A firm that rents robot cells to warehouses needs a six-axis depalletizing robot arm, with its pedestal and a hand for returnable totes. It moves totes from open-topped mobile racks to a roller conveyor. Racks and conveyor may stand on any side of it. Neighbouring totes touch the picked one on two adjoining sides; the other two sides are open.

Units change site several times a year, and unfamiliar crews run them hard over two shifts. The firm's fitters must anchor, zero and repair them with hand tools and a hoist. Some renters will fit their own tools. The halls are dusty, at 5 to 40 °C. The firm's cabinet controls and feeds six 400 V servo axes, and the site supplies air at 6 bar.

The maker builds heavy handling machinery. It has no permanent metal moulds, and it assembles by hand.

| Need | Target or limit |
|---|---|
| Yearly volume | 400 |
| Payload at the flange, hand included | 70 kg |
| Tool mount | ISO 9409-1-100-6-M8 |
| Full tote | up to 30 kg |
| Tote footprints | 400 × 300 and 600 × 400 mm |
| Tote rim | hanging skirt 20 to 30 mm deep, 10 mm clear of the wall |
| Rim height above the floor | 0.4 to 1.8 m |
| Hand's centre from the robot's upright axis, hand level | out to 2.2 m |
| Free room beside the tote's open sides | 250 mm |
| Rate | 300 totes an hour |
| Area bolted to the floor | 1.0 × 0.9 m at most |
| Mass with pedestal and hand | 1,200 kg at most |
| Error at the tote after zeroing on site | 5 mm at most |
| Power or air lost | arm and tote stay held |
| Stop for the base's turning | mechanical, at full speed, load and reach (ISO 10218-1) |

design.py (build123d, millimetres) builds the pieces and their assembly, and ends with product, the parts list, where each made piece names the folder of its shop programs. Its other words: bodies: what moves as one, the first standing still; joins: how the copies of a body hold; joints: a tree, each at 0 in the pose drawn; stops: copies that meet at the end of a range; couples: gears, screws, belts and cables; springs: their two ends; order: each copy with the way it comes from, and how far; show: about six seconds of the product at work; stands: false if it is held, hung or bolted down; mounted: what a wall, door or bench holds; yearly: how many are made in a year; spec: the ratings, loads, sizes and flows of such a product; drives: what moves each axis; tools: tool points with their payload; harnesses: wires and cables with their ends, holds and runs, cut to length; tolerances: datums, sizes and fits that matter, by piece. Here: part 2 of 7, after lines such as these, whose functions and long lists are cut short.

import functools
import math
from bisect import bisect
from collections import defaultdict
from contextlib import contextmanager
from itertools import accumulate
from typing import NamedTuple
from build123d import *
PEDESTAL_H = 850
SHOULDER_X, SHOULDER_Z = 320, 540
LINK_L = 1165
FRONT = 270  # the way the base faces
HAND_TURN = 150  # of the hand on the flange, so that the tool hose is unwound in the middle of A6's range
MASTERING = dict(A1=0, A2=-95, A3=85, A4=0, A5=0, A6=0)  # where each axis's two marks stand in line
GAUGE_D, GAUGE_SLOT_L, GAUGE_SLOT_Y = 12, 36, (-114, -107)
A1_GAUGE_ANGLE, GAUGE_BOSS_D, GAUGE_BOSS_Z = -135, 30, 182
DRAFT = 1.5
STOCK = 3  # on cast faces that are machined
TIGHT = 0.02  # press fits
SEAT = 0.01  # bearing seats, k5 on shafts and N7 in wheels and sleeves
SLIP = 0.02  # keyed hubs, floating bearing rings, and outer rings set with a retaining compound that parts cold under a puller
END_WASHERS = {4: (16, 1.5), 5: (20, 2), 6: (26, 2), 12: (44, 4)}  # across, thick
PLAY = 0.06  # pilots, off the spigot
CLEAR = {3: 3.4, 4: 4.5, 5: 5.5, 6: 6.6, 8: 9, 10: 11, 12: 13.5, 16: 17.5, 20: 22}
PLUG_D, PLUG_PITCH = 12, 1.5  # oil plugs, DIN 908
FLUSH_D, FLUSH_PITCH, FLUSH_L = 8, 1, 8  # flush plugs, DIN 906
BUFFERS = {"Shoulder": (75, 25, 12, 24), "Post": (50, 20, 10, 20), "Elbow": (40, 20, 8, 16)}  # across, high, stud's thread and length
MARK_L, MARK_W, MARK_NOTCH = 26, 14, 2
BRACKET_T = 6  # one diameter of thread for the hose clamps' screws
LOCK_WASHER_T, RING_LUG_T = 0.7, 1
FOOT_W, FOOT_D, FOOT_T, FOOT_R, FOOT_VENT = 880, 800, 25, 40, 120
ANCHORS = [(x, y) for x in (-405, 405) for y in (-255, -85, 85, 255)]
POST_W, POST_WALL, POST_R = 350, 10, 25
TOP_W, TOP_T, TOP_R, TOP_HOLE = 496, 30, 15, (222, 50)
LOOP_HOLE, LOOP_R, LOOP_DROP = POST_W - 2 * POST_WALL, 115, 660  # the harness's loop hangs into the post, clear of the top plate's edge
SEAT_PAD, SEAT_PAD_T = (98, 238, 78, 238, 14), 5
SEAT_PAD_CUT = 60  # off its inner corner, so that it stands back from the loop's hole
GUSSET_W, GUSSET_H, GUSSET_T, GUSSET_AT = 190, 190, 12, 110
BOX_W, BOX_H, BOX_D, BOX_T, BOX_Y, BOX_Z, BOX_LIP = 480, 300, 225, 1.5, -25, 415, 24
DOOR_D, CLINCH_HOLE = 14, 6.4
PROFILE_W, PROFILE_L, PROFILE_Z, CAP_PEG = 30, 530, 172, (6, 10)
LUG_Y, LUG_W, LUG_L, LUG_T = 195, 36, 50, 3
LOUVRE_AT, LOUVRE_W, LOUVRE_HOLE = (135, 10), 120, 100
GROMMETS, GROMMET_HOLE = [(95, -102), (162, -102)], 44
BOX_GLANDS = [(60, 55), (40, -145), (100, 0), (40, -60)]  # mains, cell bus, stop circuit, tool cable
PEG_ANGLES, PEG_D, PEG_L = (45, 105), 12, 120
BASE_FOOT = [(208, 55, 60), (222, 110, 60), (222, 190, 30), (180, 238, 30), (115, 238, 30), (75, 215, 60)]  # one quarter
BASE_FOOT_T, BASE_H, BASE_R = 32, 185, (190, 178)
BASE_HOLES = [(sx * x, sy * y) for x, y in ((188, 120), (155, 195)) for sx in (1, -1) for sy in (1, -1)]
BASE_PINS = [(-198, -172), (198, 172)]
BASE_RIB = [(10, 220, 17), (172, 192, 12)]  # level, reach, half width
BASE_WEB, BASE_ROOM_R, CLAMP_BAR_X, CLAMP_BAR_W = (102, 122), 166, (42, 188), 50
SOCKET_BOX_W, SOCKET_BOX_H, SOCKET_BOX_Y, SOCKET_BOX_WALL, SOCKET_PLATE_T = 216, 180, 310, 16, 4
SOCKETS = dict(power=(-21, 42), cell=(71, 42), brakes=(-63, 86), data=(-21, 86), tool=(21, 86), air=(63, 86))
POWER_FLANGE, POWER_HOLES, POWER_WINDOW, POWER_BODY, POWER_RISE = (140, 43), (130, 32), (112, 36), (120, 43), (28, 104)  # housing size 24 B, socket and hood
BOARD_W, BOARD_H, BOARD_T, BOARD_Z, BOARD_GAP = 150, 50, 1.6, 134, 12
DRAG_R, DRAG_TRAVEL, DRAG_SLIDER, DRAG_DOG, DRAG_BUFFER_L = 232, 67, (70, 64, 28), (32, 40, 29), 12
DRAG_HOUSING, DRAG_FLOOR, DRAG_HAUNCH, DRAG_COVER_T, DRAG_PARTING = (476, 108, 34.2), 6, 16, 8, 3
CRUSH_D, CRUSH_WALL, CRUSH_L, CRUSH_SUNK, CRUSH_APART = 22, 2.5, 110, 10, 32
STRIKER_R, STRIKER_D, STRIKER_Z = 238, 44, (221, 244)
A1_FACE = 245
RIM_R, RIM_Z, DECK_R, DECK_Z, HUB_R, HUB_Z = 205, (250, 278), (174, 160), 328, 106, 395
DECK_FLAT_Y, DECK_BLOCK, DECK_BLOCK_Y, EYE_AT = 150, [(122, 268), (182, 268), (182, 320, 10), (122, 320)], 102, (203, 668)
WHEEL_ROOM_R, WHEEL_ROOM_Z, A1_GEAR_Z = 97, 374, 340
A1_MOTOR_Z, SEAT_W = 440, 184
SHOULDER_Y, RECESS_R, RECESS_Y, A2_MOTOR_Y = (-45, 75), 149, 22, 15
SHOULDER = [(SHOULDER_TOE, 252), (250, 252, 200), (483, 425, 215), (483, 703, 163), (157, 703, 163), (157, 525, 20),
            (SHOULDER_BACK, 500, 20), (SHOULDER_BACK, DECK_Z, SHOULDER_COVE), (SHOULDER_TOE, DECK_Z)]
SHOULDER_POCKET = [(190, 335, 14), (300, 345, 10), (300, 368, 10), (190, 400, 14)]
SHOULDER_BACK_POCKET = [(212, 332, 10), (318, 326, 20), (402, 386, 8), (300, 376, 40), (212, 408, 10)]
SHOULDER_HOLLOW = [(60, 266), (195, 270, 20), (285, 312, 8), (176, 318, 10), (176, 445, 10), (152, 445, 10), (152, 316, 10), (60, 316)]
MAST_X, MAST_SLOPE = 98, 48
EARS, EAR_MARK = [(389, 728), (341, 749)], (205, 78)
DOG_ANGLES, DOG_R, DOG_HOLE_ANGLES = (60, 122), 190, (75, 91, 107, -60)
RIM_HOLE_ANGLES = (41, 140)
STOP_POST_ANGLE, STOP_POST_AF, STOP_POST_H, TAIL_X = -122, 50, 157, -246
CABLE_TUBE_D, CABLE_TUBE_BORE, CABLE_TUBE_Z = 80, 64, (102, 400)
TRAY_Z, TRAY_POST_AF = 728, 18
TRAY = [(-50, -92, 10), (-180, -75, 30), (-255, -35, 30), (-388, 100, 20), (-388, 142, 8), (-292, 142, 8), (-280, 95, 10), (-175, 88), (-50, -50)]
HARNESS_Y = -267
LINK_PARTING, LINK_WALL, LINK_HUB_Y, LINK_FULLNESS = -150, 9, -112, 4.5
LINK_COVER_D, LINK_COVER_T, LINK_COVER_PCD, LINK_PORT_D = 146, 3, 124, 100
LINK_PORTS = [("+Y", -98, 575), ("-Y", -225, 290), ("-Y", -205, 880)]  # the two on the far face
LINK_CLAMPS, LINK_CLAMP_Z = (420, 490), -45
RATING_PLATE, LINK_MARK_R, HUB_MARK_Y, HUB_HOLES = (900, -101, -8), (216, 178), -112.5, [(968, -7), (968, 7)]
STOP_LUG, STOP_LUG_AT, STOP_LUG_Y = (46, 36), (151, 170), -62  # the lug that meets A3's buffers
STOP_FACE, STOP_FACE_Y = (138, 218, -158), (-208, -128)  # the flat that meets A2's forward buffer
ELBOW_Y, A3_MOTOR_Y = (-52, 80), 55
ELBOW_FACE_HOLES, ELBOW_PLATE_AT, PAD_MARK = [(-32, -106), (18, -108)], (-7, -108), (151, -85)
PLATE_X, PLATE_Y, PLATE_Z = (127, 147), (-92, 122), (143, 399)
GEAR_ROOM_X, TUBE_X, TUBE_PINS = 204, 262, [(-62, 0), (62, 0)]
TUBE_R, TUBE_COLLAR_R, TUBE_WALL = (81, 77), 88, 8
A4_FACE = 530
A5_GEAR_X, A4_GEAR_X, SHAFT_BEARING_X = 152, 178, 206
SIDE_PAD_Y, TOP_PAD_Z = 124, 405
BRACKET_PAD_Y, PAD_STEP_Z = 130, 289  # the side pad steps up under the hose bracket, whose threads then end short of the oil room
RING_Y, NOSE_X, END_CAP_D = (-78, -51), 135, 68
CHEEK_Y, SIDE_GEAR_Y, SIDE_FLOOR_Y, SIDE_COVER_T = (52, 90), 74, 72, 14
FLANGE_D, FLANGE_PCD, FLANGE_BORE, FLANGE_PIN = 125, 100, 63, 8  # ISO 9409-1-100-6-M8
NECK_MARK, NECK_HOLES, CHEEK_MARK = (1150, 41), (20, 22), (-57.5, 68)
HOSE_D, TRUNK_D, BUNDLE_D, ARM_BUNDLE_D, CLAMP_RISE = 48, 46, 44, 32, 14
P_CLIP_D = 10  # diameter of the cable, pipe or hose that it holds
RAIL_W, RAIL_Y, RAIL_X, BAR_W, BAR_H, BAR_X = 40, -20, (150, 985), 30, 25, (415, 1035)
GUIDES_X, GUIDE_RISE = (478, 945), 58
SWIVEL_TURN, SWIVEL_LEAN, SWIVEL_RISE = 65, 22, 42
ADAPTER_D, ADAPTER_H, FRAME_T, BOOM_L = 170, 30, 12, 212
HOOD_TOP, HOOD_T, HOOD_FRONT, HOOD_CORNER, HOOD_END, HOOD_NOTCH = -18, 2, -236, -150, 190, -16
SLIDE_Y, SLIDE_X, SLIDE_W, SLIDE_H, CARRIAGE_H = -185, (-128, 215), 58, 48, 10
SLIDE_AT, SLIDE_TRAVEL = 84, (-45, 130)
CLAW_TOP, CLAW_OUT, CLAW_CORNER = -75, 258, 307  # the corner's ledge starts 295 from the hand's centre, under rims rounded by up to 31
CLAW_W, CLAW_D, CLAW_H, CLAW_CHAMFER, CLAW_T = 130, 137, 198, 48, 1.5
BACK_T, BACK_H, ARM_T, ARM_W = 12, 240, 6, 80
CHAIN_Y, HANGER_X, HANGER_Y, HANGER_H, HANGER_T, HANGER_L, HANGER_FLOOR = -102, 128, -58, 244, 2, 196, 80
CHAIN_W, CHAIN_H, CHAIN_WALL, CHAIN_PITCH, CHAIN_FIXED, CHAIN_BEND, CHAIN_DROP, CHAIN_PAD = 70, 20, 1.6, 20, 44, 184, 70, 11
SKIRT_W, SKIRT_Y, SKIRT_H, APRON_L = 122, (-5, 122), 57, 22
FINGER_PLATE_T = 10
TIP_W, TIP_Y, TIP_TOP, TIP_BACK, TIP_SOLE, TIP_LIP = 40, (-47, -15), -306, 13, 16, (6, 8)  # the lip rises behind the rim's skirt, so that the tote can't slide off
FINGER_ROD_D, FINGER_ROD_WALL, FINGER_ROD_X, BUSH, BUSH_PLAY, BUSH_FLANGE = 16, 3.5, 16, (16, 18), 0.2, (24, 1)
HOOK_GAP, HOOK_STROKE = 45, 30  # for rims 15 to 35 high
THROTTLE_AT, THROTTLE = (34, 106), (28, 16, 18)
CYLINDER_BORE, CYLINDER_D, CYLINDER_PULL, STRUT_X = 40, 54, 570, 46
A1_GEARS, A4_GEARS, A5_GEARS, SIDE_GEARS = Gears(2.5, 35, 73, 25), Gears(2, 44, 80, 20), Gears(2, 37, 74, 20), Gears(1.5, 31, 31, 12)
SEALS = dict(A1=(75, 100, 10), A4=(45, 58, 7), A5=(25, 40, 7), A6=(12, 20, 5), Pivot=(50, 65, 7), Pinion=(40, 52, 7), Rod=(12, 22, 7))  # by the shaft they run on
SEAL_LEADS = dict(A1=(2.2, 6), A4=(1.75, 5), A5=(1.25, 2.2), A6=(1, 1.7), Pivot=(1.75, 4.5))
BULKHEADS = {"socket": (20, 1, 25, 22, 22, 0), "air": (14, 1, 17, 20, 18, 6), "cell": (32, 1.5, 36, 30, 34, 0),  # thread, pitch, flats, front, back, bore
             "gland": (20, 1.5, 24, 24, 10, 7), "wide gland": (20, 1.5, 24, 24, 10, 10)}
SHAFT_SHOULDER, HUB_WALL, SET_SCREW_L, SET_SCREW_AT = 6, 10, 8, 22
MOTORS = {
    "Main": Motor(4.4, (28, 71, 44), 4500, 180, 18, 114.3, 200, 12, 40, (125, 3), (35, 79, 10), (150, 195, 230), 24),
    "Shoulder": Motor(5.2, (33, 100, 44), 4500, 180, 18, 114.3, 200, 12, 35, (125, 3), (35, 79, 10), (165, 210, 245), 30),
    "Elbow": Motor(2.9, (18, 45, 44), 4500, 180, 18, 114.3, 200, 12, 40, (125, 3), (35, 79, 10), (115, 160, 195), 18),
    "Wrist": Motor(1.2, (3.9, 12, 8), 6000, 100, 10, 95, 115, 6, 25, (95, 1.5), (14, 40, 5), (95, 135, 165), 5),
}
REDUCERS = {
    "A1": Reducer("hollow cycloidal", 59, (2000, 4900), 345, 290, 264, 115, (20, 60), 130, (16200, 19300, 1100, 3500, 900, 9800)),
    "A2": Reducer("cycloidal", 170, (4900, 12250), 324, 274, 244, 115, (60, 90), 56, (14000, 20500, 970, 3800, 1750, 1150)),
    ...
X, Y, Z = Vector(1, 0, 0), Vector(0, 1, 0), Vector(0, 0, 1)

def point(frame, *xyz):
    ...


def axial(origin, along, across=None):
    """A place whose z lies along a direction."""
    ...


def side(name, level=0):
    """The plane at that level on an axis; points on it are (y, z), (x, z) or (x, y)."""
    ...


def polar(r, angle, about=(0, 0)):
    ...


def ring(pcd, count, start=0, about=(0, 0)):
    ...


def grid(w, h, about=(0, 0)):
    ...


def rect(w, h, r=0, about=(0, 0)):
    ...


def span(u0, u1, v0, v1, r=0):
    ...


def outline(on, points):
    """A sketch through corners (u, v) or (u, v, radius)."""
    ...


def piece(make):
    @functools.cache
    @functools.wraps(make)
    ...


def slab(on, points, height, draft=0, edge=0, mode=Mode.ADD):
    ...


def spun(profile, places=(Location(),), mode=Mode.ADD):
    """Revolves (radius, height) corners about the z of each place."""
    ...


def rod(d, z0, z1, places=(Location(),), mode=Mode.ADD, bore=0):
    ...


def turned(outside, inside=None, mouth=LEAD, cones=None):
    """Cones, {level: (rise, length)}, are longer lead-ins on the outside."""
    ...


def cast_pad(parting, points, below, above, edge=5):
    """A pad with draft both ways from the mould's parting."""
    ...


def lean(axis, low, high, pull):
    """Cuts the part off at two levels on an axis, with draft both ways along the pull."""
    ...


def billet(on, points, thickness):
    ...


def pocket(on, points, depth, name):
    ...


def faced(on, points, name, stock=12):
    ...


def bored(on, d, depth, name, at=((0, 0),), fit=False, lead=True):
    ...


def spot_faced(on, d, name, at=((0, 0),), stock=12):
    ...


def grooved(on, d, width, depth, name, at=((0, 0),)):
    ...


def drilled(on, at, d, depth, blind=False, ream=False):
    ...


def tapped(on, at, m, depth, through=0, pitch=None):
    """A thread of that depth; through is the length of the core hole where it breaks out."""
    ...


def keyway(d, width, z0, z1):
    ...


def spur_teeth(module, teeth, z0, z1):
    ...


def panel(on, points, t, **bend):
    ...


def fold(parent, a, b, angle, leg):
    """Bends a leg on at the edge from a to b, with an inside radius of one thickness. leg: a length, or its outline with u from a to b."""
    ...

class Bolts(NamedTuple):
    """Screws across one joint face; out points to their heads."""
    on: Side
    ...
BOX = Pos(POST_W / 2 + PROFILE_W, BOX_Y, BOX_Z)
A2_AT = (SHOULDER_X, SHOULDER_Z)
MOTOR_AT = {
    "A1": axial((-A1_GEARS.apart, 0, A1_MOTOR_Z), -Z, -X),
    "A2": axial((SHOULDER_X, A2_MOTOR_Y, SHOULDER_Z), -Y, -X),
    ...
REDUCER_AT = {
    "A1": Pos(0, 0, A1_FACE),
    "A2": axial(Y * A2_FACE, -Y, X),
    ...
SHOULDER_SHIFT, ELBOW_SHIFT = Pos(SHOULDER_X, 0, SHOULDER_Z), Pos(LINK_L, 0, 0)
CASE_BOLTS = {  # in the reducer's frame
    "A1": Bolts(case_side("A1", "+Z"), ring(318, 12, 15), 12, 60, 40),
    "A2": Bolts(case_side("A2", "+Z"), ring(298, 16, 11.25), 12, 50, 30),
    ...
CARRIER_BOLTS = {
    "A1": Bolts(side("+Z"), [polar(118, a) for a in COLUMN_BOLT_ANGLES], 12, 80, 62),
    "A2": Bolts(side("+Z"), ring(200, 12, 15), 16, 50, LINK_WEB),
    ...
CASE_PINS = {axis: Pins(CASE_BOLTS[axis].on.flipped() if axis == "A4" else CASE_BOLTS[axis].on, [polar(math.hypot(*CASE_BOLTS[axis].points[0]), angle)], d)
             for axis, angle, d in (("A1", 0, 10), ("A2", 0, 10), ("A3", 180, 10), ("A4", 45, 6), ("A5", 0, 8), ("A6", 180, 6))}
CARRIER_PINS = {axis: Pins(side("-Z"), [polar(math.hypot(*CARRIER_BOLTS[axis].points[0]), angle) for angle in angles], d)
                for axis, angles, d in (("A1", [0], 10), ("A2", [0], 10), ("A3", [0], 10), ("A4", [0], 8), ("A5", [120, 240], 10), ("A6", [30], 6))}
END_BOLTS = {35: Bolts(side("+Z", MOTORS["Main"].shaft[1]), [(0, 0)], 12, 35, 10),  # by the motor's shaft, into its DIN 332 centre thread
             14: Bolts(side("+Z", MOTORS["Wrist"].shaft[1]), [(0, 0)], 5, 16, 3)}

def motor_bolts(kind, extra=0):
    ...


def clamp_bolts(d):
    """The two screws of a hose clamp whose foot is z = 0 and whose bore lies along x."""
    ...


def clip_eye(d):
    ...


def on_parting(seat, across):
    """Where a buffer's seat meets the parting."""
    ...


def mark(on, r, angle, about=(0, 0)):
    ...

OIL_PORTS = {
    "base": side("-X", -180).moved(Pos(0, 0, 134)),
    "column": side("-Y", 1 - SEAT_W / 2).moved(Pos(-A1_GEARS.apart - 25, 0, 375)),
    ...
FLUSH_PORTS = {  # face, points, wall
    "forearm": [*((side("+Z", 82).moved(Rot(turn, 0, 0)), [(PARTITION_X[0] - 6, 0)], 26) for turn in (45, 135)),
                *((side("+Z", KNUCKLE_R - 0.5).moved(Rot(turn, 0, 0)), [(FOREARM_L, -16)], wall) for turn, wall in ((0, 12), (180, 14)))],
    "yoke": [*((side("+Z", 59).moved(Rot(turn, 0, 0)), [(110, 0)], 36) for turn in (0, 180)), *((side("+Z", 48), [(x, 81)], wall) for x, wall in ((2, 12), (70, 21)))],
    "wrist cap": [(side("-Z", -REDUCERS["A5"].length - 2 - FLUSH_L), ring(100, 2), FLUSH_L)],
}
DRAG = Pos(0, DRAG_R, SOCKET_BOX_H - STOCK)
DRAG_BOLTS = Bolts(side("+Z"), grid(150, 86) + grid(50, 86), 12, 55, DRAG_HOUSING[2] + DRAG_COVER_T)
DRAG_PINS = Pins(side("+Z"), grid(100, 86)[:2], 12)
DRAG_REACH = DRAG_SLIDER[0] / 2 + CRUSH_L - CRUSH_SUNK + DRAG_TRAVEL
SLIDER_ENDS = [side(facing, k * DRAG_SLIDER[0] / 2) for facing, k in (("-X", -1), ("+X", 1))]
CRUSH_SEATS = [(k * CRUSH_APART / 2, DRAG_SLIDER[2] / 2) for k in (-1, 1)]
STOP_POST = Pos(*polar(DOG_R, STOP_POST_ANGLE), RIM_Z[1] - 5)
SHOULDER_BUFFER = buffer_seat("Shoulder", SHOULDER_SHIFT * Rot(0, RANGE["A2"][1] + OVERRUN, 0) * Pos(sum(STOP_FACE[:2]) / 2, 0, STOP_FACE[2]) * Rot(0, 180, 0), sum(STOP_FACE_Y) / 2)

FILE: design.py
MARKS = {  # each in its link's frame
    "base": DRAG * Pos(0, 37, DRAG_BOLTS.grip),
    "tail": axial((TAIL_X, 0, 267), -X, Y),
    "ear": mark(side("+Y", 10), *EAR_MARK, A2_AT),
    "link": mark(side("+Y", -96), LINK_MARK_R[0], EAR_MARK[1] + MASTERING["A2"]),
    "hub": mark(side("+Y", HUB_MARK_Y), LINK_MARK_R[1], PAD_MARK[1] - MASTERING["A3"], (LINK_L, 0)),
    "pad": mark(side("+Y", 8), *PAD_MARK),
    "elbow": mark(side("+Y", ELBOW_Y[1]), 0, 0, ELBOW_PLATE_AT),
    "tube": mark(side("+Y", TUBE_R[1] - 2), A4_FACE - MARK_L / 2, 0),
    "neck": mark(side("+Y", NECK_MARK[1]), NECK_MARK[0], 0),
    "cheek": axial((*CHEEK_MARK, 0), -X, Y),
    "nose": axial((NOSE_X + 7.5, FLANGE_D / 2, 0), Y, Z),
}
POST_FRONT = side("-Y", -POST_W / 2)
WHEEL_BOLTS = Bolts(side("+Z"), ring(116, 6), 6, 30, 18)
BASE_BOLTS = Bolts(side("+Z"), BASE_HOLES, 20, 65, 30)
SOCKET_SIDE = side("+Y", SOCKET_BOX_Y)
SOCKET_PLATE_BOLTS = Bolts(SOCKET_SIDE, grid(SOCKET_BOX_W - 22, 140, (0, SOCKET_BOX_H / 2)), 6, 16, SOCKET_PLATE_T)
POWER_SOCKET_BOLTS = Bolts(SOCKET_SIDE.raised(SOCKET_PLATE_T), grid(*POWER_HOLES, SOCKETS["power"]), 4, 8, 4)
EARTH_BOLT = Bolts(side("-X", -SOCKET_BOX_W / 2), [(270, 90)], 8, 20, RING_LUG_T + LOCK_WASHER_T)
BOARD_HOLES = grid(BOARD_W - 10, BOARD_H - 10)
BOARD_BOLTS = Bolts(side("-Y", SOCKET_BOX_Y - BOARD_GAP), [(x, BOARD_Z + z) for x, z in BOARD_HOLES], 3, 8, BOARD_T)
TUBE_BOLTS = Bolts(side("-X", TUBE_X), ring(124, 8, 22.5), 10, 65, 45)
PLATE_BOLTS = Bolts(side("-X", PLATE_X[1]), [(-68, 166), (50, 152), (15, 389), (92, 164), (110, 205), (110, 272), (-82, 283)], 6, 25, 13)
PLATE_PINS = [(-46, 153), (108, 240)]
SIDE_COVER_BOLTS = Bolts(side("+Y", CHEEK_Y[1]), [(x, s * z) for x, z in ((-42, 33), (32, 39), (104, 35)) for s in (-1, 1)], 5, 16, 7)
HAND_BOLTS = Bolts(side("-Z"), ring(FLANGE_PCD, 6), 8, 55, ADAPTER_H + FRAME_T)
HAND_PIN = [polar(FLANGE_PCD / 2, -HAND_TURN)]
COVER_BOLTS = Bolts(side("+Z"), ring(LINK_COVER_PCD, 4, 45), 6, 12, LINK_COVER_T, "ISO7380")
COVER_PLACES = [side(facing, y).places([(x, 0)])[0] for facing, y, x in LINK_PORTS]
DOG_PLACES = [Rot(0, 0, a) * Pos(DOG_R, 0, RIM_Z[1] - 5) for a in DOG_ANGLES]
DOG_BOLTS = Bolts(side("+Z"), [(0, 0)], 12, 25, 6)
DOG_PIN = Bolts(side("+X", RIM_R - DOG_R + 10), [(0, -16)], 8, 8, 0)
TRAY_POSTS = [polar(MOTORS["Main"].pcd / 2, a, (-A1_GEARS.apart, 0)) for a in (-45, 135)]
TRAY_BOLTS = Bolts(side("+Z", TRAY_Z), TRAY_POSTS, 8, 20, BRACKET_T)
MAST_BOLTS = Bolts(side("+Y", SHOULDER_Y[1]), [(151, 455), (151, 497)], 6, 16, BRACKET_T)
MAST_SCREWS = Bolts(MAST_BOLTS.on.raised(BRACKET_T), [(149, 531), (131, 531), (131, 497), (108, 497), (108, 455)], 5, 6, 0, "ISO7380")  # for the bag's tabs
MAST_CLAMP = axial((MAST_X - 2 * BRACKET_T - MAST_SLOPE / math.sqrt(2), -12, 490), -X, Z)
TRAY_CLAMPS = [Pos(-233, 15, TRAY_Z + BRACKET_T) * Rot(0, 0, 180), Pos(-340, 125, TRAY_Z + BRACKET_T) * Rot(0, 0, 90)]
CLAMP_BAR_BOLTS = Bolts(side("-Z", 11), [(CLAMP_BAR_X[1] - 11, y) for y in (-14, 14)], 6, 16, BRACKET_T, "ISO7380")
BASE_CLAMP = Pos(88, 0, 11) * Rot(0, 0, -105)  # it aims the loop inward, past the edge of its hole
SADDLE_BOLTS = Bolts(side("+Y", SEAT_W / 2 + 1), [(-215, 345), (-150, 345)], 6, 16, BRACKET_T, "ISO7380")
SADDLE_CLAMP = Pos(-205, 156, 315) * Rot(0, 0, 180)
BAND_D, BAND_W, BAND_RISE = 52, 10, 34
SADDLE_BACK = -236
CONDUIT_CLAMP = axial((SADDLE_BACK - 2 * BRACKET_T, -25, 535), -X, (0, -0.9, -1))
NECK_L, CLOTH_T, HEM_T, TIE_W, TIE_T = 30, 2, 1, 7.6, 1.8
BAG_R, BAG_SWEEP, BAG_TIE_D, BAG_FOLDS = 80, 200, 62, (0, 1, 5, 9, 13, 14, 12, 0)
BAG = [(50, 27, 27, 27), (92, 30, 33, 30), (118, 33, 38, 32), (124, 35, 43, 32), (104, 36, 44, 32), (62, 38, 44, 31)]  # its reach forward, back, outward and inward, hoop by hoop
FOLDS = (0, 0.1, 0.9, 0, 0.1, 1, 0.2, 0, 0.7, 0, 0, 0.3, 0, 0, 0, 0, 0, 0, 0, 0)  # their depths round a hoop
SLEEVE_HOOPS = [[(45, 0, 2, 84, 58), (90, 0, 11, 73, 68), (135, -1, 29, 60, 66), (176, -3, 58, 44, 64), (207, -6, 94, 22, 72)],  # x, y, z, turn, across
                [(-30, 0, 4, -72, 58), (-55, 0, 20, -48, 66), (-73, -2, 46, -22, 64), (-78, -6, 78, 0, 50)]]
SLEEVE_SLIT = (-2, 160, 260, 45, 106)
BAG_AT, SLEEVE_AT = Pos(point(MAST_CLAMP, 0, 0, BUNDLE_D / 2 + CLAMP_RISE)), Pos(point(SADDLE_CLAMP, 0, 0, BAND_RISE))
OUTRIGGER_BOLTS = Bolts(side("+Z", RIM_Z[1] - 5), [(-15, -190), (15, -190)], 8, 20, BRACKET_T)
STAY_BOLTS = Bolts(side("-Y", ELBOW_Y[0] - STOCK), [(190, 0), (216, 0)], 8, 20, BRACKET_T)
STAY_ANGLE, STAY_R, STAY_CLAMP_R, STAY_W = 22, 245, 200, 56  # in the sector that the link never sweeps
STAY = Rot(0, -STAY_ANGLE, 0)
STAY_CLIP = axial((STAY_R + BRACKET_T, -110, -8), X, Y)
CLAMP_FOOT_Y = HARNESS_Y + TRUNK_D / 2 + CLAMP_RISE
TRUNK_CLAMPS = {
    "column": Pos(0, HARNESS_Y, RIM_Z[1] + 1),
    "lower": axial((LINK_CLAMPS[0], CLAMP_FOOT_Y, LINK_CLAMP_Z), -Y, X),
    "upper": axial((LINK_CLAMPS[1], CLAMP_FOOT_Y, LINK_CLAMP_Z), -Y, X),
    "elbow": STAY * axial((STAY_CLAMP_R, CLAMP_FOOT_Y, 0), -Y, X),
}
RAIL_BOLTS = Bolts(side("+Z", TOP_PAD_Z), [(162, RAIL_Y), (220, RAIL_Y)], 8, 55, RAIL_W)
BAR_BOLTS = Bolts(side("+Z", TOP_PAD_Z + RAIL_W), [(x, RAIL_Y) for x in (425, 880)], 6, 40, BAR_H)
GUIDE_PLACES = [Pos(x, RAIL_Y, TOP_PAD_Z + RAIL_W + BAR_H) for x in GUIDES_X]
GUIDE_BOLTS = Bolts(side("+Z"), [(-27, 0), (27, 0)], 6, 16, 8)
HOSE_BRACKET_BOLTS = Bolts(side("+Y", BRACKET_PAD_Y), [(163, 318), (193, 318), (193, 300)], 6, 16, BRACKET_T, "ISO7380")
HOLDER_BOLTS = Bolts(side("-Z"), grid(32, 36), 6, 16, BRACKET_T)
SHELF_BOLTS = Bolts(side("+Y", SIDE_PAD_Y), [(188, 208), (188, 268)], 6, 12, 3, "ISO7380")
SHELF_X, SHELF_Z, SHELF_PORTS = 120, (172, 287), dict(tool=(158, 266), air=(158, 190), spare=(158, 224))
SHELF_FRONT, SHELF_DEPTH = 214, 56
AIR_COUPLER = [(6 + TIGHT, -12, 0), (15, 0, 8), (19, 8, 34), (14, 34, 48)]  # across, from, to
COUPLER_THREAD, COUPLER_RING, COUPLER_ENDS = 25, (38, 8), (-24, 22)
SHELF_CLIP = axial((246, SHELF_PORTS["tool"][0], SHELF_PORTS["tool"][1] + clip_eye(P_CLIP_D).position.Z), -Z, -X)
GUARD_BOLTS = Bolts(side("+Y", ELBOW_Y[1]), [(112, 30), (112, 105)], 6, 12, 2, "ISO7380")
PROFILE_BOLTS = Bolts(side("+X", -PROFILE_W), [(y - BOX_Y, PROFILE_Z) for y in (-110, 110)], 6, 30, 20)
LUG_PLACES = [Rot(turn, 0, 0) * Pos(0, y, BOX_H / 2) for turn in (0, 180) for y in (-LUG_Y, LUG_Y)]
LUG_RAIL_BOLTS = Bolts(side("+X"), [(0, PROFILE_Z - BOX_H / 2)], 6, 12, LUG_T, "ISO7380")
LUG_BOX_BOLTS = Bolts(side("+Z", -BOX_T), [(32, 0)], 6, 12, LUG_T + BOX_T, "ISO7380")
DOOR_BOLTS = Bolts(side("+X", BOX_D), grid(BOX_W - 28, BOX_H - 60), 5, 20, DOOR_D, "ISO7380")
EARTH_STUDS = {"mains": axial((BOX_T, 40, -60), X, Z), "case": axial((BOX_T, 70, -125), X, Z), "return": axial((BOX_T, 25, -125), X, Z),
               "box": axial((BOX_T, -195, 90), X, -Z), "door": axial((BOX_D + DOOR_D - BOX_T, -170, 90), -X, -Z)}
TERMINAL_BOLTS = Bolts(side("-X", BOX_T), [(-133, -20), (-27, -20)], 4, 8, BOX_T)
SUPPLY_BOLTS = Bolts(side("-X", BOX_T), [(150, -50), (150, 70)], 4, 8, BOX_T)
RELAY_BOLTS = Bolts(side("-X", BOX_T), [(0, 65), (0, 125)], 4, 8, BOX_T)

FRAME_UNDER = -ADAPTER_H - FRAME_T
ARM_TOP = FRAME_UNDER - SLIDE_H - CARRIAGE_H
LEG_PLACES = [Pos(0, SLIDE_Y, FRAME_UNDER), Pos(SLIDE_Y, 0, FRAME_UNDER) * Rot(0, 0, 90)]
CLAW_PLACES = [Pos(SLIDE_AT, -CLAW_OUT, CLAW_TOP) * Rot(0, 0, 180), Pos(-CLAW_OUT, SLIDE_AT, CLAW_TOP) * Rot(0, 0, 90),
               Rot(0, 0, 135) * Pos(0, CLAW_CORNER, CLAW_TOP)]
ARM_IN = -CLAW_OUT - SLIDE_Y
ARM_BOLTS = Bolts(side("-Z", ARM_TOP - CLAW_TOP), grid(44, 20, (0, ARM_IN)), 6, 14, ARM_T)
BACK_BOLTS = Bolts(side("+Y"), [(-22, -62), (22, -62)], 6, 20, BACK_T)
BLOCK_BOLTS = Bolts(side("+Z", FRAME_UNDER - CLAW_TOP), [(-12, ARM_IN), (12, ARM_IN)], 6, 20, 5)
SLIDE_BOLTS = Bolts(side("+Z"), grid(240, 36, (30, 0)), 6, 16, 5)
CYLINDER_Z = (-150, -80)
CYLINDER_BOLTS = Bolts(side("+Y", BACK_T), grid(84, 40, (0, -115)), 6, 65, CYLINDER_D)
CYLINDER_Y = BACK_T + CYLINDER_D / 2
STRUTS = [(-STRUT_X, CYLINDER_Y), (STRUT_X, CYLINDER_Y)]
HOOK_TOP = CYLINDER_Z[0] - HOOK_STROKE - 12
FINGER_RODS = [(k * FINGER_ROD_X, CYLINDER_Y) for k in (-1, 1)]
FINGER_BOLTS = Bolts(side("-Z", HOOK_TOP), FINGER_RODS, 8, 130, 119)
TIP_BOLTS = Bolts(side("+Y", TIP_Y[1]), [(0, -314), (0, -337)], 6, 60, 49)
PLATE_UNDER = -BACK_H - FINGER_PLATE_T
JAW_BOLTS = Bolts(side("-Z", -BACK_H), [(-26, BACK_T / 2), (26, BACK_T / 2)], 6, 35, 20)
STRUT_BOLTS = Bolts(side("-Z", -BACK_H), STRUTS, 6, 20, FINGER_PLATE_T)
SKIRT_BOLTS = [Bolts(side(f"{s}X", k * (SKIRT_W / 2 - CLAW_T)), [(y, -BACK_H - FINGER_PLATE_T / 2) for y in (106, 20)], 4, 8, CLAW_T, "ISO7380") for s, k in (("+", 1), ("-", -1))]
THROTTLE_PLACE = Pos(*THROTTLE_AT, -BACK_H)
THROTTLE_BOLTS = Bolts(side("-Z"), [(-9, 0), (7, 0)], 4, 16, FINGER_PLATE_T, "ISO7380")
CLAW_COVER_BOLTS = [Bolts(side(f"{s}X", k * (CLAW_W / 2 - CLAW_T)), [(BACK_T / 2, z) for z in (-25, -170)], 4, 8, CLAW_T, "ISO7380") for s, k in (("+", 1), ("-", -1))]
HOOD_SCREWS = [(-135, -208), (-35, -208), (10, -160), (162, -72)]
HOOD_BOLTS = Bolts(side("+Z", -ADAPTER_H), HOOD_SCREWS + [p[::-1] for p in HOOD_SCREWS], 5, 20, HOOD_TOP + ADAPTER_H, "ISO7380")
BOOM = Rot(0, 0, 42)
BOOM_BOLTS = Bolts(side("+Z"), [(74, -14), (74, 14)], 6, 16, BRACKET_T)
ADAPTER_SCREWS = Bolts(side("+Z"), ring(148, 6)[1:], 6, 10, 0)  # they close the threads for further fittings
TOOL_CLAMP = BOOM * axial((BOOM_L, 0, 37), X, Z)
SWIVEL = Pos(0, 0, SWIVEL_RISE) * Rot(0, -SWIVEL_LEAN, 0) * Rot(0, 0, -SWIVEL_TURN)
SWIVEL_BOLTS = Bolts(side("-Z"), [(0, -12), (0, 12)], 6, 14, BRACKET_T)
HANGER_PLACES = [Pos(HANGER_X, HANGER_Y, FRAME_UNDER), Pos(HANGER_Y, HANGER_X, FRAME_UNDER) * Rot(0, 0, -90)]
HANGER_BOLTS = Bolts(side("-Z"), [(-18, 20), (18, 20)], 6, 12, HANGER_T, "ISO7380")
CHAIN_Z = (FRAME_UNDER - HANGER_H + HANGER_T, ARM_TOP - ARM_T - CHAIN_DROP)
CHAIN_PLACES = [Pos(0, CHAIN_Y, 0), Pos(CHAIN_Y, 0, 0) * Rot(0, 0, 90)]
CHAIN_ENDS = [Pos(CHAIN_FIXED, 0, CHAIN_Z[0]), Pos(SLIDE_AT, 0, CHAIN_Z[1] - CHAIN_H)]
CHAIN_BOLTS = [Bolts(on, [(0, -11), (0, 11)], 4, t + 10, t, "ISO7380") for on, t in ((side("-Z"), HANGER_T), (side("+Z", CHAIN_H + CHAIN_PAD), ARM_T))]
VALVE_PLACE = Rot(0, 0, 45) * Pos(-115, 0, FRAME_UNDER)
VALVE_BOLTS = Bolts(side("+Z"), [(0, -45), (0, 45)], 6, 16, 5)


# ======== Pedestal and junction box
@piece
def make_foot_plate():
    with BuildPart() as plate:
        panel(side("+Z"), rect(FOOT_W, FOOT_D, FOOT_R), FOOT_T)
        drilled(side("+Z", FOOT_T), ANCHORS, CLEAR[20], FOOT_T)
        drilled(side("+Z", FOOT_T), [(0, 0)], FOOT_VENT, FOOT_T)  # vents the post
    return plate.part


@piece
def make_post():
    height = PEDESTAL_H - FOOT_T - TOP_T - SEAT_PAD_T
    with BuildPart() as post:
        slab(side("+Z", FOOT_T), rect(POST_W, POST_W, POST_R), height)
        slab(side("+Z", FOOT_T), rect(POST_W - 2 * POST_WALL, POST_W - 2 * POST_WALL, POST_R - POST_WALL), height, mode=Mode.SUBTRACT)
        for drop in (0, -2 * PROFILE_Z):
            PROFILE_BOLTS.moved(BOX * Pos(0, 0, drop)).tap(POST_WALL)
    return post.part


@piece
def make_peg():
    with BuildPart() as peg:
        rod(PEG_D, 0, PEG_L)
    return peg.part


@piece
def make_top_plate():
    top = side("+Z", -SEAT_PAD_T)
    with BuildPart() as plate:
        panel(top.raised(-TOP_T), rect(TOP_W, TOP_W, TOP_R), TOP_T)
        tapped(top, BASE_HOLES, BASE_BOLTS.m, TOP_T, TOP_T)
        drilled(top, BASE_PINS, 12, TOP_T, ream=True)
        drilled(top, [(0, 0)], LOOP_HOLE, TOP_T)
        tapped(top, [TOP_HOLE], 6, 12)
    return plate.part


@piece
def make_seat_pad(hand):
    """The four pads are faced together on the welded pedestal, flat within 0.2; hand is 1 for those with a pin, and -1."""
    own = lambda points: [(x, y) for x, y in points if x * hand > 0 and y > 0]
    (x, y, r), *outer = span(*SEAT_PAD)
    corners = [(x, y + SEAT_PAD_CUT, r), (x + SEAT_PAD_CUT, y, r), *outer]
    with BuildPart() as pad:
        panel(side("+Z", -SEAT_PAD_T), [(x * hand, y, r) for x, y, r in corners], SEAT_PAD_T + STOCK)
        faced(side("+Z"), rect(TOP_W + 60, TOP_W + 60), "robot's seat")
        drilled(side("+Z"), own(BASE_HOLES), CLEAR[BASE_BOLTS.m], SEAT_PAD_T)
        if own(BASE_PINS):
            drilled(side("+Z"), own(BASE_PINS), 12, SEAT_PAD_T, ream=True)
    return pad.part


@piece
def make_gusset():
    with BuildPart() as gusset:
        panel(side("+Y", -GUSSET_T / 2), [(12, 0), (GUSSET_W, 0), (GUSSET_W, 20), (20, GUSSET_H), (0, GUSSET_H), (0, 12)], GUSSET_T)
    return gusset.part


def slotted_profile(w, sides):
    """An extruded profile with 8 mm slots in those sides, counted in quarter turns."""
    h = w / 2
    slot = [(h, -4), (h - 2.5, -4), (h - 2.5, -8), (h - 5, -8), (h - 9, -4), (h - 9, 4), (h - 5, 8), (h - 2.5, 8), (h - 2.5, 4), (h, 4)]
    turns = [complex(*p) * 1j ** k for k in range(4) for p in [(h, -h), *(slot if k in sides else [])]]
    return [(p.real, p.imag) for p in turns]


def rail_ends():
    return [side(facing, k * PROFILE_L / 2).moved(Pos(-PROFILE_W / 2, 0, PROFILE_Z)) for facing, k in (("+Y", 1), ("-Y", -1))]


@piece
def make_box_rail():
    with BuildPart() as rail:
        slab(side("+Y", -PROFILE_L / 2).moved(Pos(-PROFILE_W / 2, 0, PROFILE_Z)), slotted_profile(PROFILE_W, (0, 1, 3)), PROFILE_L)
        PROFILE_BOLTS.clear(PROFILE_W - PROFILE_BOLTS.grip)
        for end in rail_ends():
            drilled(end, [(0, 0)], CAP_PEG[0], CAP_PEG[1] + 2, True)
    return rail.part


@piece
def make_box_lug():
    with BuildPart() as lug:
        foot = panel(side("+Z"), [(2 * LUG_T, -LUG_W / 2), (LUG_L, -LUG_W / 2, 4), (LUG_L, LUG_W / 2, 4), (2 * LUG_T, LUG_W / 2)], LUG_T)
        fold(foot, (2 * LUG_T, -LUG_W / 2), (2 * LUG_T, LUG_W / 2), 90, 28)
        LUG_RAIL_BOLTS.clear()
        LUG_BOX_BOLTS.clear()
    return lug.part

@piece
def make_junction_box():
    bend, high = 2 * BOX_T, BOX_H - 2 * BOX_T
    corners = grid(BOX_W - 2 * bend, high)
    with BuildPart() as box:
        back = panel(side("+X"), corners, BOX_T)
        for a, b in (corners[1:3], corners[::3]):
            wall = fold(back, a, b, 90, BOX_D - 2 * bend)
            fold(wall, (0, BOX_D - 2 * bend), (high, BOX_D - 2 * bend), 90, BOX_LIP)
        near = side("-Y", -BOX_W / 2)
        slab(near.flipped(), rect(LOUVRE_HOLE, LOUVRE_HOLE, 3, LOUVRE_AT), BOX_T, mode=Mode.SUBTRACT)
        drilled(near, GROMMETS, GROMMET_HOLE, BOX_T)
        drilled(DOOR_BOLTS.on, DOOR_BOLTS.points, CLINCH_HOLE, BOX_T)
        for bolts in (SUPPLY_BOLTS, TERMINAL_BOLTS, RELAY_BOLTS):
            bolts.clear()
    return box.part


@piece
def make_box_end(which):
    outside = side("+Z", BOX_H / 2) if which == "roof" else side("-Z", -BOX_H / 2)
    with BuildPart() as end:
        panel(outside.flipped(), span(0, BOX_D, -BOX_W / 2, BOX_W / 2, 2 * BOX_T), BOX_T)
        for place in LUG_PLACES[:2] if which == "roof" else LUG_PLACES[2:]:
            LUG_BOX_BOLTS.moved(place).clear()
        if which == "floor":
            drilled(outside, BOX_GLANDS, 20.5, BOX_T)
    return end.part


@piece
def make_box_door():
    corners = grid(BOX_W - 4 * BOX_T, BOX_H - 4 * BOX_T)
    with BuildPart() as door:
        front = panel(side("-X", BOX_D + DOOR_D), corners, BOX_T)
        for a, b in zip(corners, [*corners[1:], corners[0]]):
            fold(front, a, b, 90, DOOR_D - 2 * BOX_T)
        DOOR_BOLTS.clear()
    return door.part


# ======== Base
@functools.cache
def base_casting():
    half = BASE_FOOT + [(-x, y, r) for x, y, r in BASE_FOOT[::-1]]
    with BuildPart() as base:
        slab(side("+Z", -STOCK), half + [(-x, -y, r) for x, y, r in half], BASE_FOOT_T + STOCK, DRAFT, 4)
        spun([(0, 10), (BASE_R[0] + 12, 10), (BASE_R[0] + 12, BASE_FOOT_T - 1), (BASE_R[0], BASE_FOOT_T + 1, 10), (BASE_R[1], BASE_H + STOCK), (0, BASE_H + STOCK)])
        for angle in range(45, 360, 90):
            loft([outline(side("+Z", z).moved(Rot(0, 0, angle)), span(160, reach, -half, half, 7)) for z, reach, half in BASE_RIB], ruled=True)
        spun([(0, 10), (GAUGE_BOSS_D / 2 + 4, 10), (GAUGE_BOSS_D / 2, GAUGE_BOSS_Z, 3), (0, GAUGE_BOSS_Z)], [Pos(*polar(DOG_R, FRONT + A1_GAUGE_ANGLE))])
        slab(side("+Z", -STOCK), span(-SOCKET_BOX_W / 2 - 4, SOCKET_BOX_W / 2 + 4, 100, SOCKET_BOX_Y + 5, 10), SOCKET_BOX_H + STOCK, 1, 4)
    return base.part


@functools.cache
def base_core():
    room, half = REDUCERS["A1"].body / 2 + 3, SOCKET_BOX_W / 2 - SOCKET_BOX_WALL - 4
    with BuildPart() as core:
        spun([(0, -40), (BASE_ROOM_R - 3, -40), (BASE_ROOM_R, -STOCK), (BASE_ROOM_R - 4, BASE_WEB[0], 12), (44, BASE_WEB[0]), (45, BASE_WEB[1]), (room, BASE_WEB[1], 6),
              (room + 1, BASE_H - 22), (room - 6, BASE_H - 15), (room - 7, BASE_H + 40), (0, BASE_H + 40)])
        slab(side("+Y", 60), span(-half + 4, half - 4, SOCKET_BOX_WALL + 2, BASE_WEB[0] - 4, 12), 160)
        slab(side("+Y", 198), span(-half, half, SOCKET_BOX_WALL, SOCKET_BOX_H - SOCKET_BOX_WALL, 10), SOCKET_BOX_Y - 178)
    return core.part


@piece
def make_base():
    top = side("+Z", BASE_H)
    with BuildPart() as base:
        add(base_casting())
        add(base_core(), mode=Mode.SUBTRACT)
        faced(side("-Z"), span(-280, 280, -300, 380), "mounting face")
        spot_faced(top, 2 * BASE_R[1] + 40, "reducer's face")
        bored(top, REDUCERS["A1"].body + PLAY, 20, "reducer's pilot", fit=True)
        bored(side("+Z", BASE_WEB[1]), *SEALS["A1"][1:], "seal's seat", fit=True)
        CASE_BOLTS["A1"].moved(REDUCER_AT["A1"]).tap()
        CASE_PINS["A1"].moved(REDUCER_AT["A1"]).ream()
        faced(DRAG_BOLTS.on.moved(DRAG), span(-150, 150, -DRAG_HOUSING[1] / 2 - STOCK, 120), "A1 stop's seat")
        DRAG_BOLTS.moved(DRAG).tap()
        DRAG_PINS.moved(DRAG).ream()
        drilled(side("+Z", GAUGE_BOSS_Z), [polar(DOG_R, FRONT + A1_GAUGE_ANGLE)], GAUGE_D, 16, True, True)
        BASE_BOLTS.clear(6)
        drilled(side("-Z"), BASE_PINS, 12, BASE_FOOT_T, ream=True)
        faced(SOCKET_SIDE, span(-150, 150, -40, 200), "socket plate's face")
        SOCKET_PLATE_BOLTS.tap()
        pocket(side("-Z"), span(BASE_ROOM_R - 30, CLAMP_BAR_X[1] + 3, -CLAMP_BAR_W / 2 - 3, CLAMP_BAR_W / 2 + 3, 9), CLAMP_BAR_BOLTS.on.origin.Z, "clamp bar's seat")
        CLAMP_BAR_BOLTS.tap()
        oil_port(OIL_PORTS["base"], 36)
        spot_faced(EARTH_BOLT.on, 50, "earth lug's seat", EARTH_BOLT.points)
        EARTH_BOLT.tap(21)
    return base.part


def oil_port(on, length):
    spot_faced(on, 22, "oil plug's seat")
    tapped(on, [(0, 0)], PLUG_D, 15, length, PLUG_PITCH)


def flush_ports(name):
    for on, points, wall in FLUSH_PORTS[name]:
        tapped(on.raised(STOCK), points, FLUSH_D, min(wall, FLUSH_L + 4) + STOCK, wall + STOCK, FLUSH_PITCH)


def buffer_hole(kind, seat):
    _, _, m, length = BUFFERS[kind]
    tapped(side("+Z").moved(seat), [(0, 0)], m, length + 2)


@functools.cache
def stop_casting():
    (length, width, high), way_l = DRAG_HOUSING, 2 * (DRAG_REACH + DRAG_BUFFER_L)
    with BuildPart() as housing:
        cast_pad(side("+Z", DRAG_PARTING), rect(length, width, 10), DRAG_PARTING + DRAG_HAUNCH, high + STOCK - DRAG_PARTING, 2)
        slab(side("-Z", high + STOCK), rect(way_l - 2 * STOCK, DRAG_SLIDER[1] - 2 * STOCK, 8), high - DRAG_FLOOR, DRAFT, 3, Mode.SUBTRACT)
        slab(side("+Z", -DRAG_HAUNCH), rect(SOCKET_BOX_W + 16, 2 * width), DRAG_HAUNCH - STOCK, 3, 3, Mode.SUBTRACT)
    return housing.part


@piece
def make_stop_housing():
    length, width, high = DRAG_HOUSING
    with BuildPart() as housing:
        add(stop_casting())
        faced(side("-Z"), rect(SOCKET_BOX_W + 22, width + 60), "joint face", DRAG_HAUNCH)
        faced(side("+Z", high), rect(length + 40, width + 40), "cover's face")
        pocket(side("+Z", high), rect(2 * (DRAG_REACH + DRAG_BUFFER_L), DRAG_SLIDER[1] + 0.3, 9), high - DRAG_FLOOR, "slider's way")
        DRAG_BOLTS._replace(grip=high).clear()
        DRAG_PINS.ream(True)
    return housing.part


@piece
def make_stop_cover():
    length, width, high = DRAG_HOUSING
    with BuildPart() as cover:
        panel(side("+Z", high), rect(length - 2, width + 4, 9), DRAG_COVER_T)
        slab(side("+Z", high), rect(2 * DRAG_REACH - DRAG_SLIDER[0], DRAG_DOG[1] + 2, 4), DRAG_COVER_T, mode=Mode.SUBTRACT)
        DRAG_BOLTS._replace(on=side("+Z", high), grip=DRAG_COVER_T).clear()
    return cover.part


@piece
def make_stop_slider():
    (length, width, high), (thick, wide, rise) = DRAG_SLIDER, DRAG_DOG
    with BuildPart() as slider:
        billet(side("+Z", high + rise), rect(length, width, 3), high + rise)
        for k in (-1, 1):
            faced(side("+Z", high), rect(length, 2 * width, 0, (k * (length + thick) / 2, 0)), "dog's face", rise)
            faced(side("+Z", high), rect(2 * length, width, 0, (0, k * (width + wide) / 2)), "dog's side", rise)
        for end in SLIDER_ENDS:
            drilled(end, CRUSH_SEATS, CRUSH_D + 0.5, CRUSH_SUNK, True)
    return slider.part


@piece
def make_crush_tube():
    with BuildPart() as tube:
        rod(CRUSH_D, 0, CRUSH_L, bore=CRUSH_D - 2 * CRUSH_WALL)
    return tube.part


@piece
def make_clamp_bar():
    with BuildPart() as bar:
        panel(CLAMP_BAR_BOLTS.on, span(*CLAMP_BAR_X, -CLAMP_BAR_W / 2, CLAMP_BAR_W / 2, 8), CLAMP_BAR_BOLTS.grip)
        CLAMP_BAR_BOLTS.clear()
        clamp_bolts(BUNDLE_D).moved(BASE_CLAMP).tap(CLAMP_BAR_BOLTS.grip)
    return bar.part


@piece
def make_socket_plate():
    t = SOCKET_PLATE_T
    with BuildPart() as plate:
        panel(SOCKET_SIDE, span(-SOCKET_BOX_W / 2, SOCKET_BOX_W / 2, 4, SOCKET_BOX_H - 4, 8), t)
        outside = POWER_SOCKET_BOLTS.on
        SOCKET_PLATE_BOLTS.clear()
        slab(SOCKET_SIDE, rect(*POWER_WINDOW, 3, SOCKETS["power"]), t, mode=Mode.SUBTRACT)
        POWER_SOCKET_BOLTS.tap(t)
        for kind, names in (("socket", ["brakes", "data", "tool"]), ("air", ["air"]), ("cell", ["cell"])):
            tapped(outside, [SOCKETS[name] for name in names], BULKHEADS[kind][0], t, t, BULKHEADS[kind][1])
        drilled(outside, BOARD_BOLTS.points, CLEAR[3], t)
    return plate.part


@piece
def make_encoder_board():
    with BuildPart() as board:
        slab(side("+Z"), rect(BOARD_W, BOARD_H), BOARD_T)
        drilled(side("+Z", BOARD_T), BOARD_HOLES, 3.2, BOARD_T)
    return board.part


# ======== Column
@functools.cache
def column_casting():
    parting, on_a2 = side("+Y"), [axial((SHOULDER_X, 0, SHOULDER_Z), Y)]
    pilot, body = MOTORS["Main"].pilot / 2 - STOCK, REDUCERS["A2"].body / 2 - STOCK
    with BuildPart() as column:
        with BuildPart():
            spun([(0, A1_FACE - 12), (125, A1_FACE - 12), (RIM_R, RIM_Z[0] + 2, 4), (RIM_R, RIM_Z[1] - 2, 5), (DECK_R[0], RIM_Z[1] + 7, 8),
                  (DECK_R[1], DECK_Z - 6, 8), (DECK_R[1] - 22, DECK_Z + 4), (0, DECK_Z + 4)])
            lean(Z, A1_FACE - 9, DECK_Z + 2, Y)
            slab(side("-Y", RIM_R), span(-DECK_R[1], DECK_R[1], RIM_Z[1] + 9, HUB_Z), RIM_R - DECK_FLAT_Y, DRAFT, 6, Mode.SUBTRACT)
        with BuildPart():
            spun([(0, DECK_Z - 10), (HUB_R + 2, DECK_Z - 10), (HUB_R, HUB_Z - 12, 12), (60, HUB_Z + 3), (0, HUB_Z + 3)])
            lean(Z, 0, HUB_Z, Y)
        cast_pad(parting, span(-A1_GEARS.apart - SEAT_W / 2 - 3, -A1_GEARS.apart + SEAT_W / 2, RIM_Z[0] + 6, A1_MOTOR_Z + 7, 10), SEAT_W / 2 + 1, SEAT_W / 2 + 1, 6)
        cast_pad(parting, span(-248, -180, RIM_Z[0] + 3, RIM_Z[1] + 3, 8), 70, 70, 4)
        cast_pad(parting, SHOULDER, STOCK - SHOULDER_Y[0], SHOULDER_Y[1], 6)
        spun([(0, 80), (RECESS_R, 80), (RECESS_R - 4, RECESS_Y, 10), (pilot, RECESS_Y), (pilot - 1, 0), (pilot, -20), (body - 1, -20, 3), (body, -55), (0, -55)], on_a2, Mode.SUBTRACT)
        slab(side("-Y", SHOULDER_Y[1] + 1), SHOULDER_POCKET, 48, 3, 4, Mode.SUBTRACT)
        slab(side("+Y", SHOULDER_Y[0] - STOCK - 1), SHOULDER_BACK_POCKET, 48, 2, 4, Mode.SUBTRACT)
        cast_pad(parting, [(312, 680), (319, 772, 22), (413, 743, 22), (416, 650)], 14, 10, 3)
        x, (low, high) = STRIKER_R, STRIKER_Z
        cast_pad(parting, [(x - 48, 268), (x - 32, high, 6), (x + 32, high, 6), (x + 48, 296)], 30, 30, 3)  # with the lug of A1's stop
        spun([(0, low - STOCK - 1), (STRIKER_D / 2, low - STOCK + 1), (STRIKER_D / 2, high + 5), (0, high + 5)], [Pos(x, 0, 0)])
        cast_pad(parting, [(130, 255), *((*on_parting(SHOULDER_BUFFER, k), 5) for k in (-46, 46)), (130, 290)], 2 - STOP_FACE_Y[0], 20, 3)  # bears A2's forward buffer
        cast_pad(parting, DECK_BLOCK, 20, DECK_BLOCK_Y, 7)
        x, z = EYE_AT
        cast_pad(parting, [(x - 22, z - 62), (x - 22, z, 6), (x + 40, z)], 24, 21, 4)
    return column.part


@functools.cache
def column_core():
    with BuildPart() as core:
        spun([(0, A1_FACE - 50), (WHEEL_ROOM_R + 8, A1_FACE - 50), (WHEEL_ROOM_R + 8, 294), (WHEEL_ROOM_R, 304), (WHEEL_ROOM_R, WHEEL_ROOM_Z, 6), (CABLE_TUBE_D / 2 - STOCK, WHEEL_ROOM_Z),
              (CABLE_TUBE_D / 2 - STOCK, A1_MOTOR_Z + 40), (0, A1_MOTOR_Z + 40)])
        spun([(0, A1_GEAR_Z - 8), (52, A1_GEAR_Z - 8, 5), (52, A1_MOTOR_Z + 40), (0, A1_MOTOR_Z + 40)], [Pos(-A1_GEARS.apart, 0, 0)])
        cast_pad(side("+Y"), [(-210, 270, 14), (-60, 270), (-60, 365), (-100, 398, 14), (-210, 398, 14)], 70, 70, 8)
        cast_pad(side("+Y"), SHOULDER_HOLLOW, 26, 50, 6)
    return core.part


def motor_seat(kind, on, depth, at=((0, 0),)):
    """A motor's pilot bore. Its O-ring lies in a groove of the face, or where the flange has no room for that, in a step round the pilot."""
    motor = MOTORS[kind]
    bore, cord = motor.o_ring
    gland = 0 if bore > motor.pilot else 1.4 * cord
    if gland:
        bored(on, motor.pilot + 1.6 * cord, gland, "O-ring's step", at, True)
    else:
        grooved(on, bore + cord, cord + 1, 0.8 * cord, "O-ring's groove", at)
    bored(on.raised(-gland), motor.pilot + PLAY, depth - gland, "motor's pilot", at, True)


@piece
def make_column():
    under, back = side("-Z", A1_FACE - 4), side("-Y", SHOULDER_Y[0])
    with BuildPart() as column:
        add(column_casting())
        add(column_core(), mode=Mode.SUBTRACT)
        spot_faced(under, 350, "underside")
        bored(under, REDUCERS["A1"].carrier + PLAY, 4, "A1 carrier's seat", fit=True)
        faced(side("+Z", A1_MOTOR_Z), rect(SEAT_W + 50, SEAT_W + 50, 0, (-A1_GEARS.apart, 0)), "A1 motor's face")
        spot_faced(side("+Z", HUB_Z - 3), CABLE_TUBE_D + 5, "cable tube's shoulder")
        bored(side("+Z", HUB_Z - 3), CABLE_TUBE_D, HUB_Z - WHEEL_ROOM_Z, "cable tube's seat", fit=True)
        CARRIER_BOLTS["A1"].moved(REDUCER_AT["A1"]).clear(26)
        CARRIER_PINS["A1"].moved(REDUCER_AT["A1"]).ream()
        spot_faced(side("-Z", STRIKER_Z[0]), STRIKER_D + 10, "stop lug's end", [(STRIKER_R, 0)])
        drilled(side("+Z", RIM_Z[1] + 6), [polar(DOG_R, A1_GAUGE_ANGLE)], GAUGE_D, 38, ream=True)
        pocket(under, span(TAIL_X - 40, TAIL_X, -100, 100), 43, "flat for the zero mark")
        spot_faced(side("+Z").moved(STOP_POST), 76, "stop post's seat", [polar(8, STOP_POST_ANGLE)], 56)
        tapped(side("+Z").moved(STOP_POST), [(0, 0)], 12, 27, 27)
        for place in DOG_PLACES:
            spot_faced(DOG_BOLTS.on.moved(place), 56, "dog's seat", [(8, 0)], 36)
            DOG_BOLTS.moved(place).tap(27)
        tapped(side("+Z", RIM_Z[1] + 6), [polar(DOG_R, a) for a in DOG_HOLE_ANGLES + RIM_HOLE_ANGLES], 12, 38, 38)
        faced(OUTRIGGER_BOLTS.on, span(-32, 32, -240, -174, 12), "outrigger's seat", 24)
        OUTRIGGER_BOLTS.tap(26)
        faced(side("+Y", A2_MOTOR_Y), rect(188, 188, 16, A2_AT), "A2 motor's face", 14)
        for axis, kind, depth in (("A1", "Main", 10), ("A2", "Shoulder", 37)):
            motor_seat(kind, side("-Z").moved(MOTOR_AT[axis]), depth)
            motor_bolts(kind).moved(MOTOR_AT[axis]).tap()
        spot_faced(back, REDUCERS["A2"].outside + 4, "A2 reducer's face", [A2_AT])
        bored(back, REDUCERS["A2"].body + PLAY, 28, "A2 reducer's pilot", [A2_AT], True)
        CASE_BOLTS["A2"].moved(SHOULDER_SHIFT * REDUCER_AT["A2"]).tap()
        CASE_PINS["A2"].moved(SHOULDER_SHIFT * REDUCER_AT["A2"]).ream()
        buffer_hole("Shoulder", SHOULDER_BUFFER)
        tapped(side("+Z", EYE_AT[1]), [(EYE_AT[0], 0)], 12, 22)  # for a lifting eye
        drilled(side("+Y", 10), EARS[:1], GAUGE_D, 24, ream=True)
        drilled(side("+Y", 10), EARS[1:], 17.5, 24)
        MAST_BOLTS.tap()
        SADDLE_BOLTS.tap()
        oil_port(OIL_PORTS["column"], 24)
        for port in ("shoulder", "shoulder drain"):
            oil_port(OIL_PORTS[port], 39)
    return column.part


@piece
def make_cable_tube():
    """The seal's track passes freely through the centre wheel's bearing, whose inner ring slides on its seat"""
    low, high = CABLE_TUBE_Z
    with BuildPart() as tube:
        turned([(SEALS["A1"][0], low, A1_GEAR_Z - 10), (CABLE_TUBE_D - SLIP, A1_GEAR_Z - 4, WHEEL_ROOM_Z - 2), (CABLE_TUBE_D + 4 * TIGHT, WHEEL_ROOM_Z - 1, HUB_Z - 3),
                (CABLE_TUBE_D + 4, HUB_Z - 3, high)], [(CABLE_TUBE_BORE, low, high)], 2, {low: SEAL_LEADS["A1"]})
    return tube.part


@piece
def make_stop_post():  # bears A2's rear buffer
    with BuildPart() as post:
        slab(side("+Z"), hexagon(STOP_POST_AF), STOP_POST_H)
        tapped(side("-Z"), [(0, 0)], 12, 42)
        buffer_hole("Post", Pos(0, 0, STOP_POST_H))
    return post.part


def tip(gears, teeth):
    return gears.module * (teeth + 2)


@piece
def make_centre_wheel():
    with BuildPart() as wheel:
        turned([(REDUCERS["A1"].sun + 12, -4, 0), (tip(A1_GEARS, A1_GEARS.wheel), 0, A1_GEARS.width)],
               [(REDUCERS["A1"].sun + PLAY, -4, 0), (100 - SEAT, 0, 10), (95, 10, A1_GEARS.width)])
        WHEEL_BOLTS.clear(7)
        spur_teeth(A1_GEARS.module, A1_GEARS.wheel, 0, A1_GEARS.width)
    return wheel.part


def keyed_gear(gears, teeth, hub, start, bore, key, fit=-2 * TIGHT, recess=None):
    """A keyed spur gear behind its hub steps; the recess, (diameter, from), is for an end washer."""
    end = start + gears.width
    first = hub[0][1] if hub else start
    inside = [(bore + fit, first, recess[1]), (*recess, end)] if recess else [(bore + fit, first, end)]
    turned([*hub, (tip(gears, teeth), start, end)], inside)
    keyway(bore, key, *inside[0][1:])
    spur_teeth(gears.module, teeth, start, end)


@piece
def make_pinion(axis):  # about its motor's flange
    gears, kind, start = {"A1": (A1_GEARS, "Main", A1_MOTOR_Z - A1_GEAR_Z - A1_GEARS.width), "A4": (A4_GEARS, "Wrist", A4_GEAR_X - PLATE_X[0]),
                          "A5": (A5_GEARS, "Wrist", A5_GEAR_X - PLATE_X[0])}[axis]
    shaft, _, key = MOTORS[kind].shaft
    bolt = END_BOLTS[shaft]
    across, thick = END_WASHERS[bolt.m]
    with BuildPart() as pinion:
        keyed_gear(gears, gears.pinion, [(shaft + 2 * HUB_WALL, SHAFT_SHOULDER, start)], start, shaft, key, SLIP, (across + 2, bolt.on.origin.Z + bolt.grip - thick))
    return pinion.part


@piece
def make_dog():
    """For an A1 zone switch, an option that this cell goes without."""
    t = DOG_BOLTS.grip
    with BuildPart() as dog:
        top = panel(side("-Z", t), [(-19, -19, 17), (RIM_R - DOG_R - 2, -19), (RIM_R - DOG_R - 2, 19), (-19, 19, 17)], t)
        fold(top, (RIM_R - DOG_R - 2, -19), (RIM_R - DOG_R - 2, 19), 90, [(0, 0), (38, 0), (38, 24, 14), (0, 24, 14)])
        DOG_BOLTS.clear()
        DOG_PIN.tap(t)
    return dog.part


@piece
def make_mast():
    """Carries the harness clamp over the cable tube."""
    with BuildPart() as mast:
        plate = panel(MAST_BOLTS.on, [(MAST_X, 362, 8), (167, 362, 8), (167, 545, 8), (125, 545, 8), (MAST_X, 520)], MAST_BOLTS.grip)
        slope = fold(plate, (MAST_X, 440), (MAST_X, 520), -45, MAST_SLOPE)
        fold(slope, (0, MAST_SLOPE), (80, MAST_SLOPE), -45, [(0, 0), (80, 0), (80, 94, 8), (0, 94, 8)])
        MAST_BOLTS.clear()
        MAST_SCREWS.tap(BRACKET_T)
        clamp_bolts(BUNDLE_D).moved(MAST_CLAMP).tap(MAST_BOLTS.grip)
    return mast.part


@piece
def make_saddle():
    """Bears the sleeve beside the A1 motor's seat, and the conduit on a stay behind the motor."""
    t, level = SADDLE_BOLTS.grip, SADDLE_CLAMP.position.Z
    low, high = level + 20, level + 60
    with BuildPart() as saddle:
        root = panel(SADDLE_BOLTS.on, [(-222, level + t), (-170, level + t), (-138, 334, 4), (-138, 358, 4), (-222, high), (SADDLE_BACK, high), (SADDLE_BACK, low), (-222, low, 3)], t)
        fold(root, (-222, level + t), (-188, level + t), 90, [(0, 0), (34, 0), (34, 102, 8), (0, 102, 8)])
        fold(root, (SADDLE_BACK, low), (SADDLE_BACK, high), -90, [(0, 0), (40, 0), (40, 30, 10), (178, 52, 12), (258, 142, 12), (230, 172, 12), (130, 125, 30), (0, 85, 20)])
        SADDLE_BOLTS.clear()
        clamp_bolts(BAND_D).moved(SADDLE_CLAMP).tap(t)
        clamp_bolts(TRUNK_D).moved(CONDUIT_CLAMP).tap(t)
    return saddle.part


@piece
def make_tray_post():
    height = TRAY_Z - A1_MOTOR_Z - MOTORS["Main"].flange
    with BuildPart() as post:
        slab(side("+Z"), hexagon(TRAY_POST_AF), height)
        tapped(side("-Z"), [(0, 0)], 12, 24)
        TRAY_BOLTS._replace(on=side("+Z", height), points=[(0, 0)]).tap()
    return post.part


@piece
def make_tray():
    with BuildPart() as tray:
        top = panel(TRAY_BOLTS.on, TRAY, BRACKET_T)
        fold(top, TRAY[-2], TRAY[-1], -90, 24)
        TRAY_BOLTS.clear()
        for place in TRAY_CLAMPS:
            clamp_bolts(TRUNK_D).moved(place).tap(BRACKET_T)
    return tray.part


@piece
def make_outrigger():
    with BuildPart() as bar:
        panel(OUTRIGGER_BOLTS.on, span(-30, 30, HARNESS_Y - 50, -176, 12), OUTRIGGER_BOLTS.grip)
        OUTRIGGER_BOLTS.clear()
        clamp_bolts(TRUNK_D).moved(TRUNK_CLAMPS["column"]).tap(OUTRIGGER_BOLTS.grip)
    return bar.part


# ======== Link arm
def stop_lug_side():
    return side("+Y", LINK_PARTING).moved(ELBOW_SHIFT * Rot(0, -STOP_LUG_AT[1], 0) * Pos(STOP_LUG_AT[0], 0, 0))
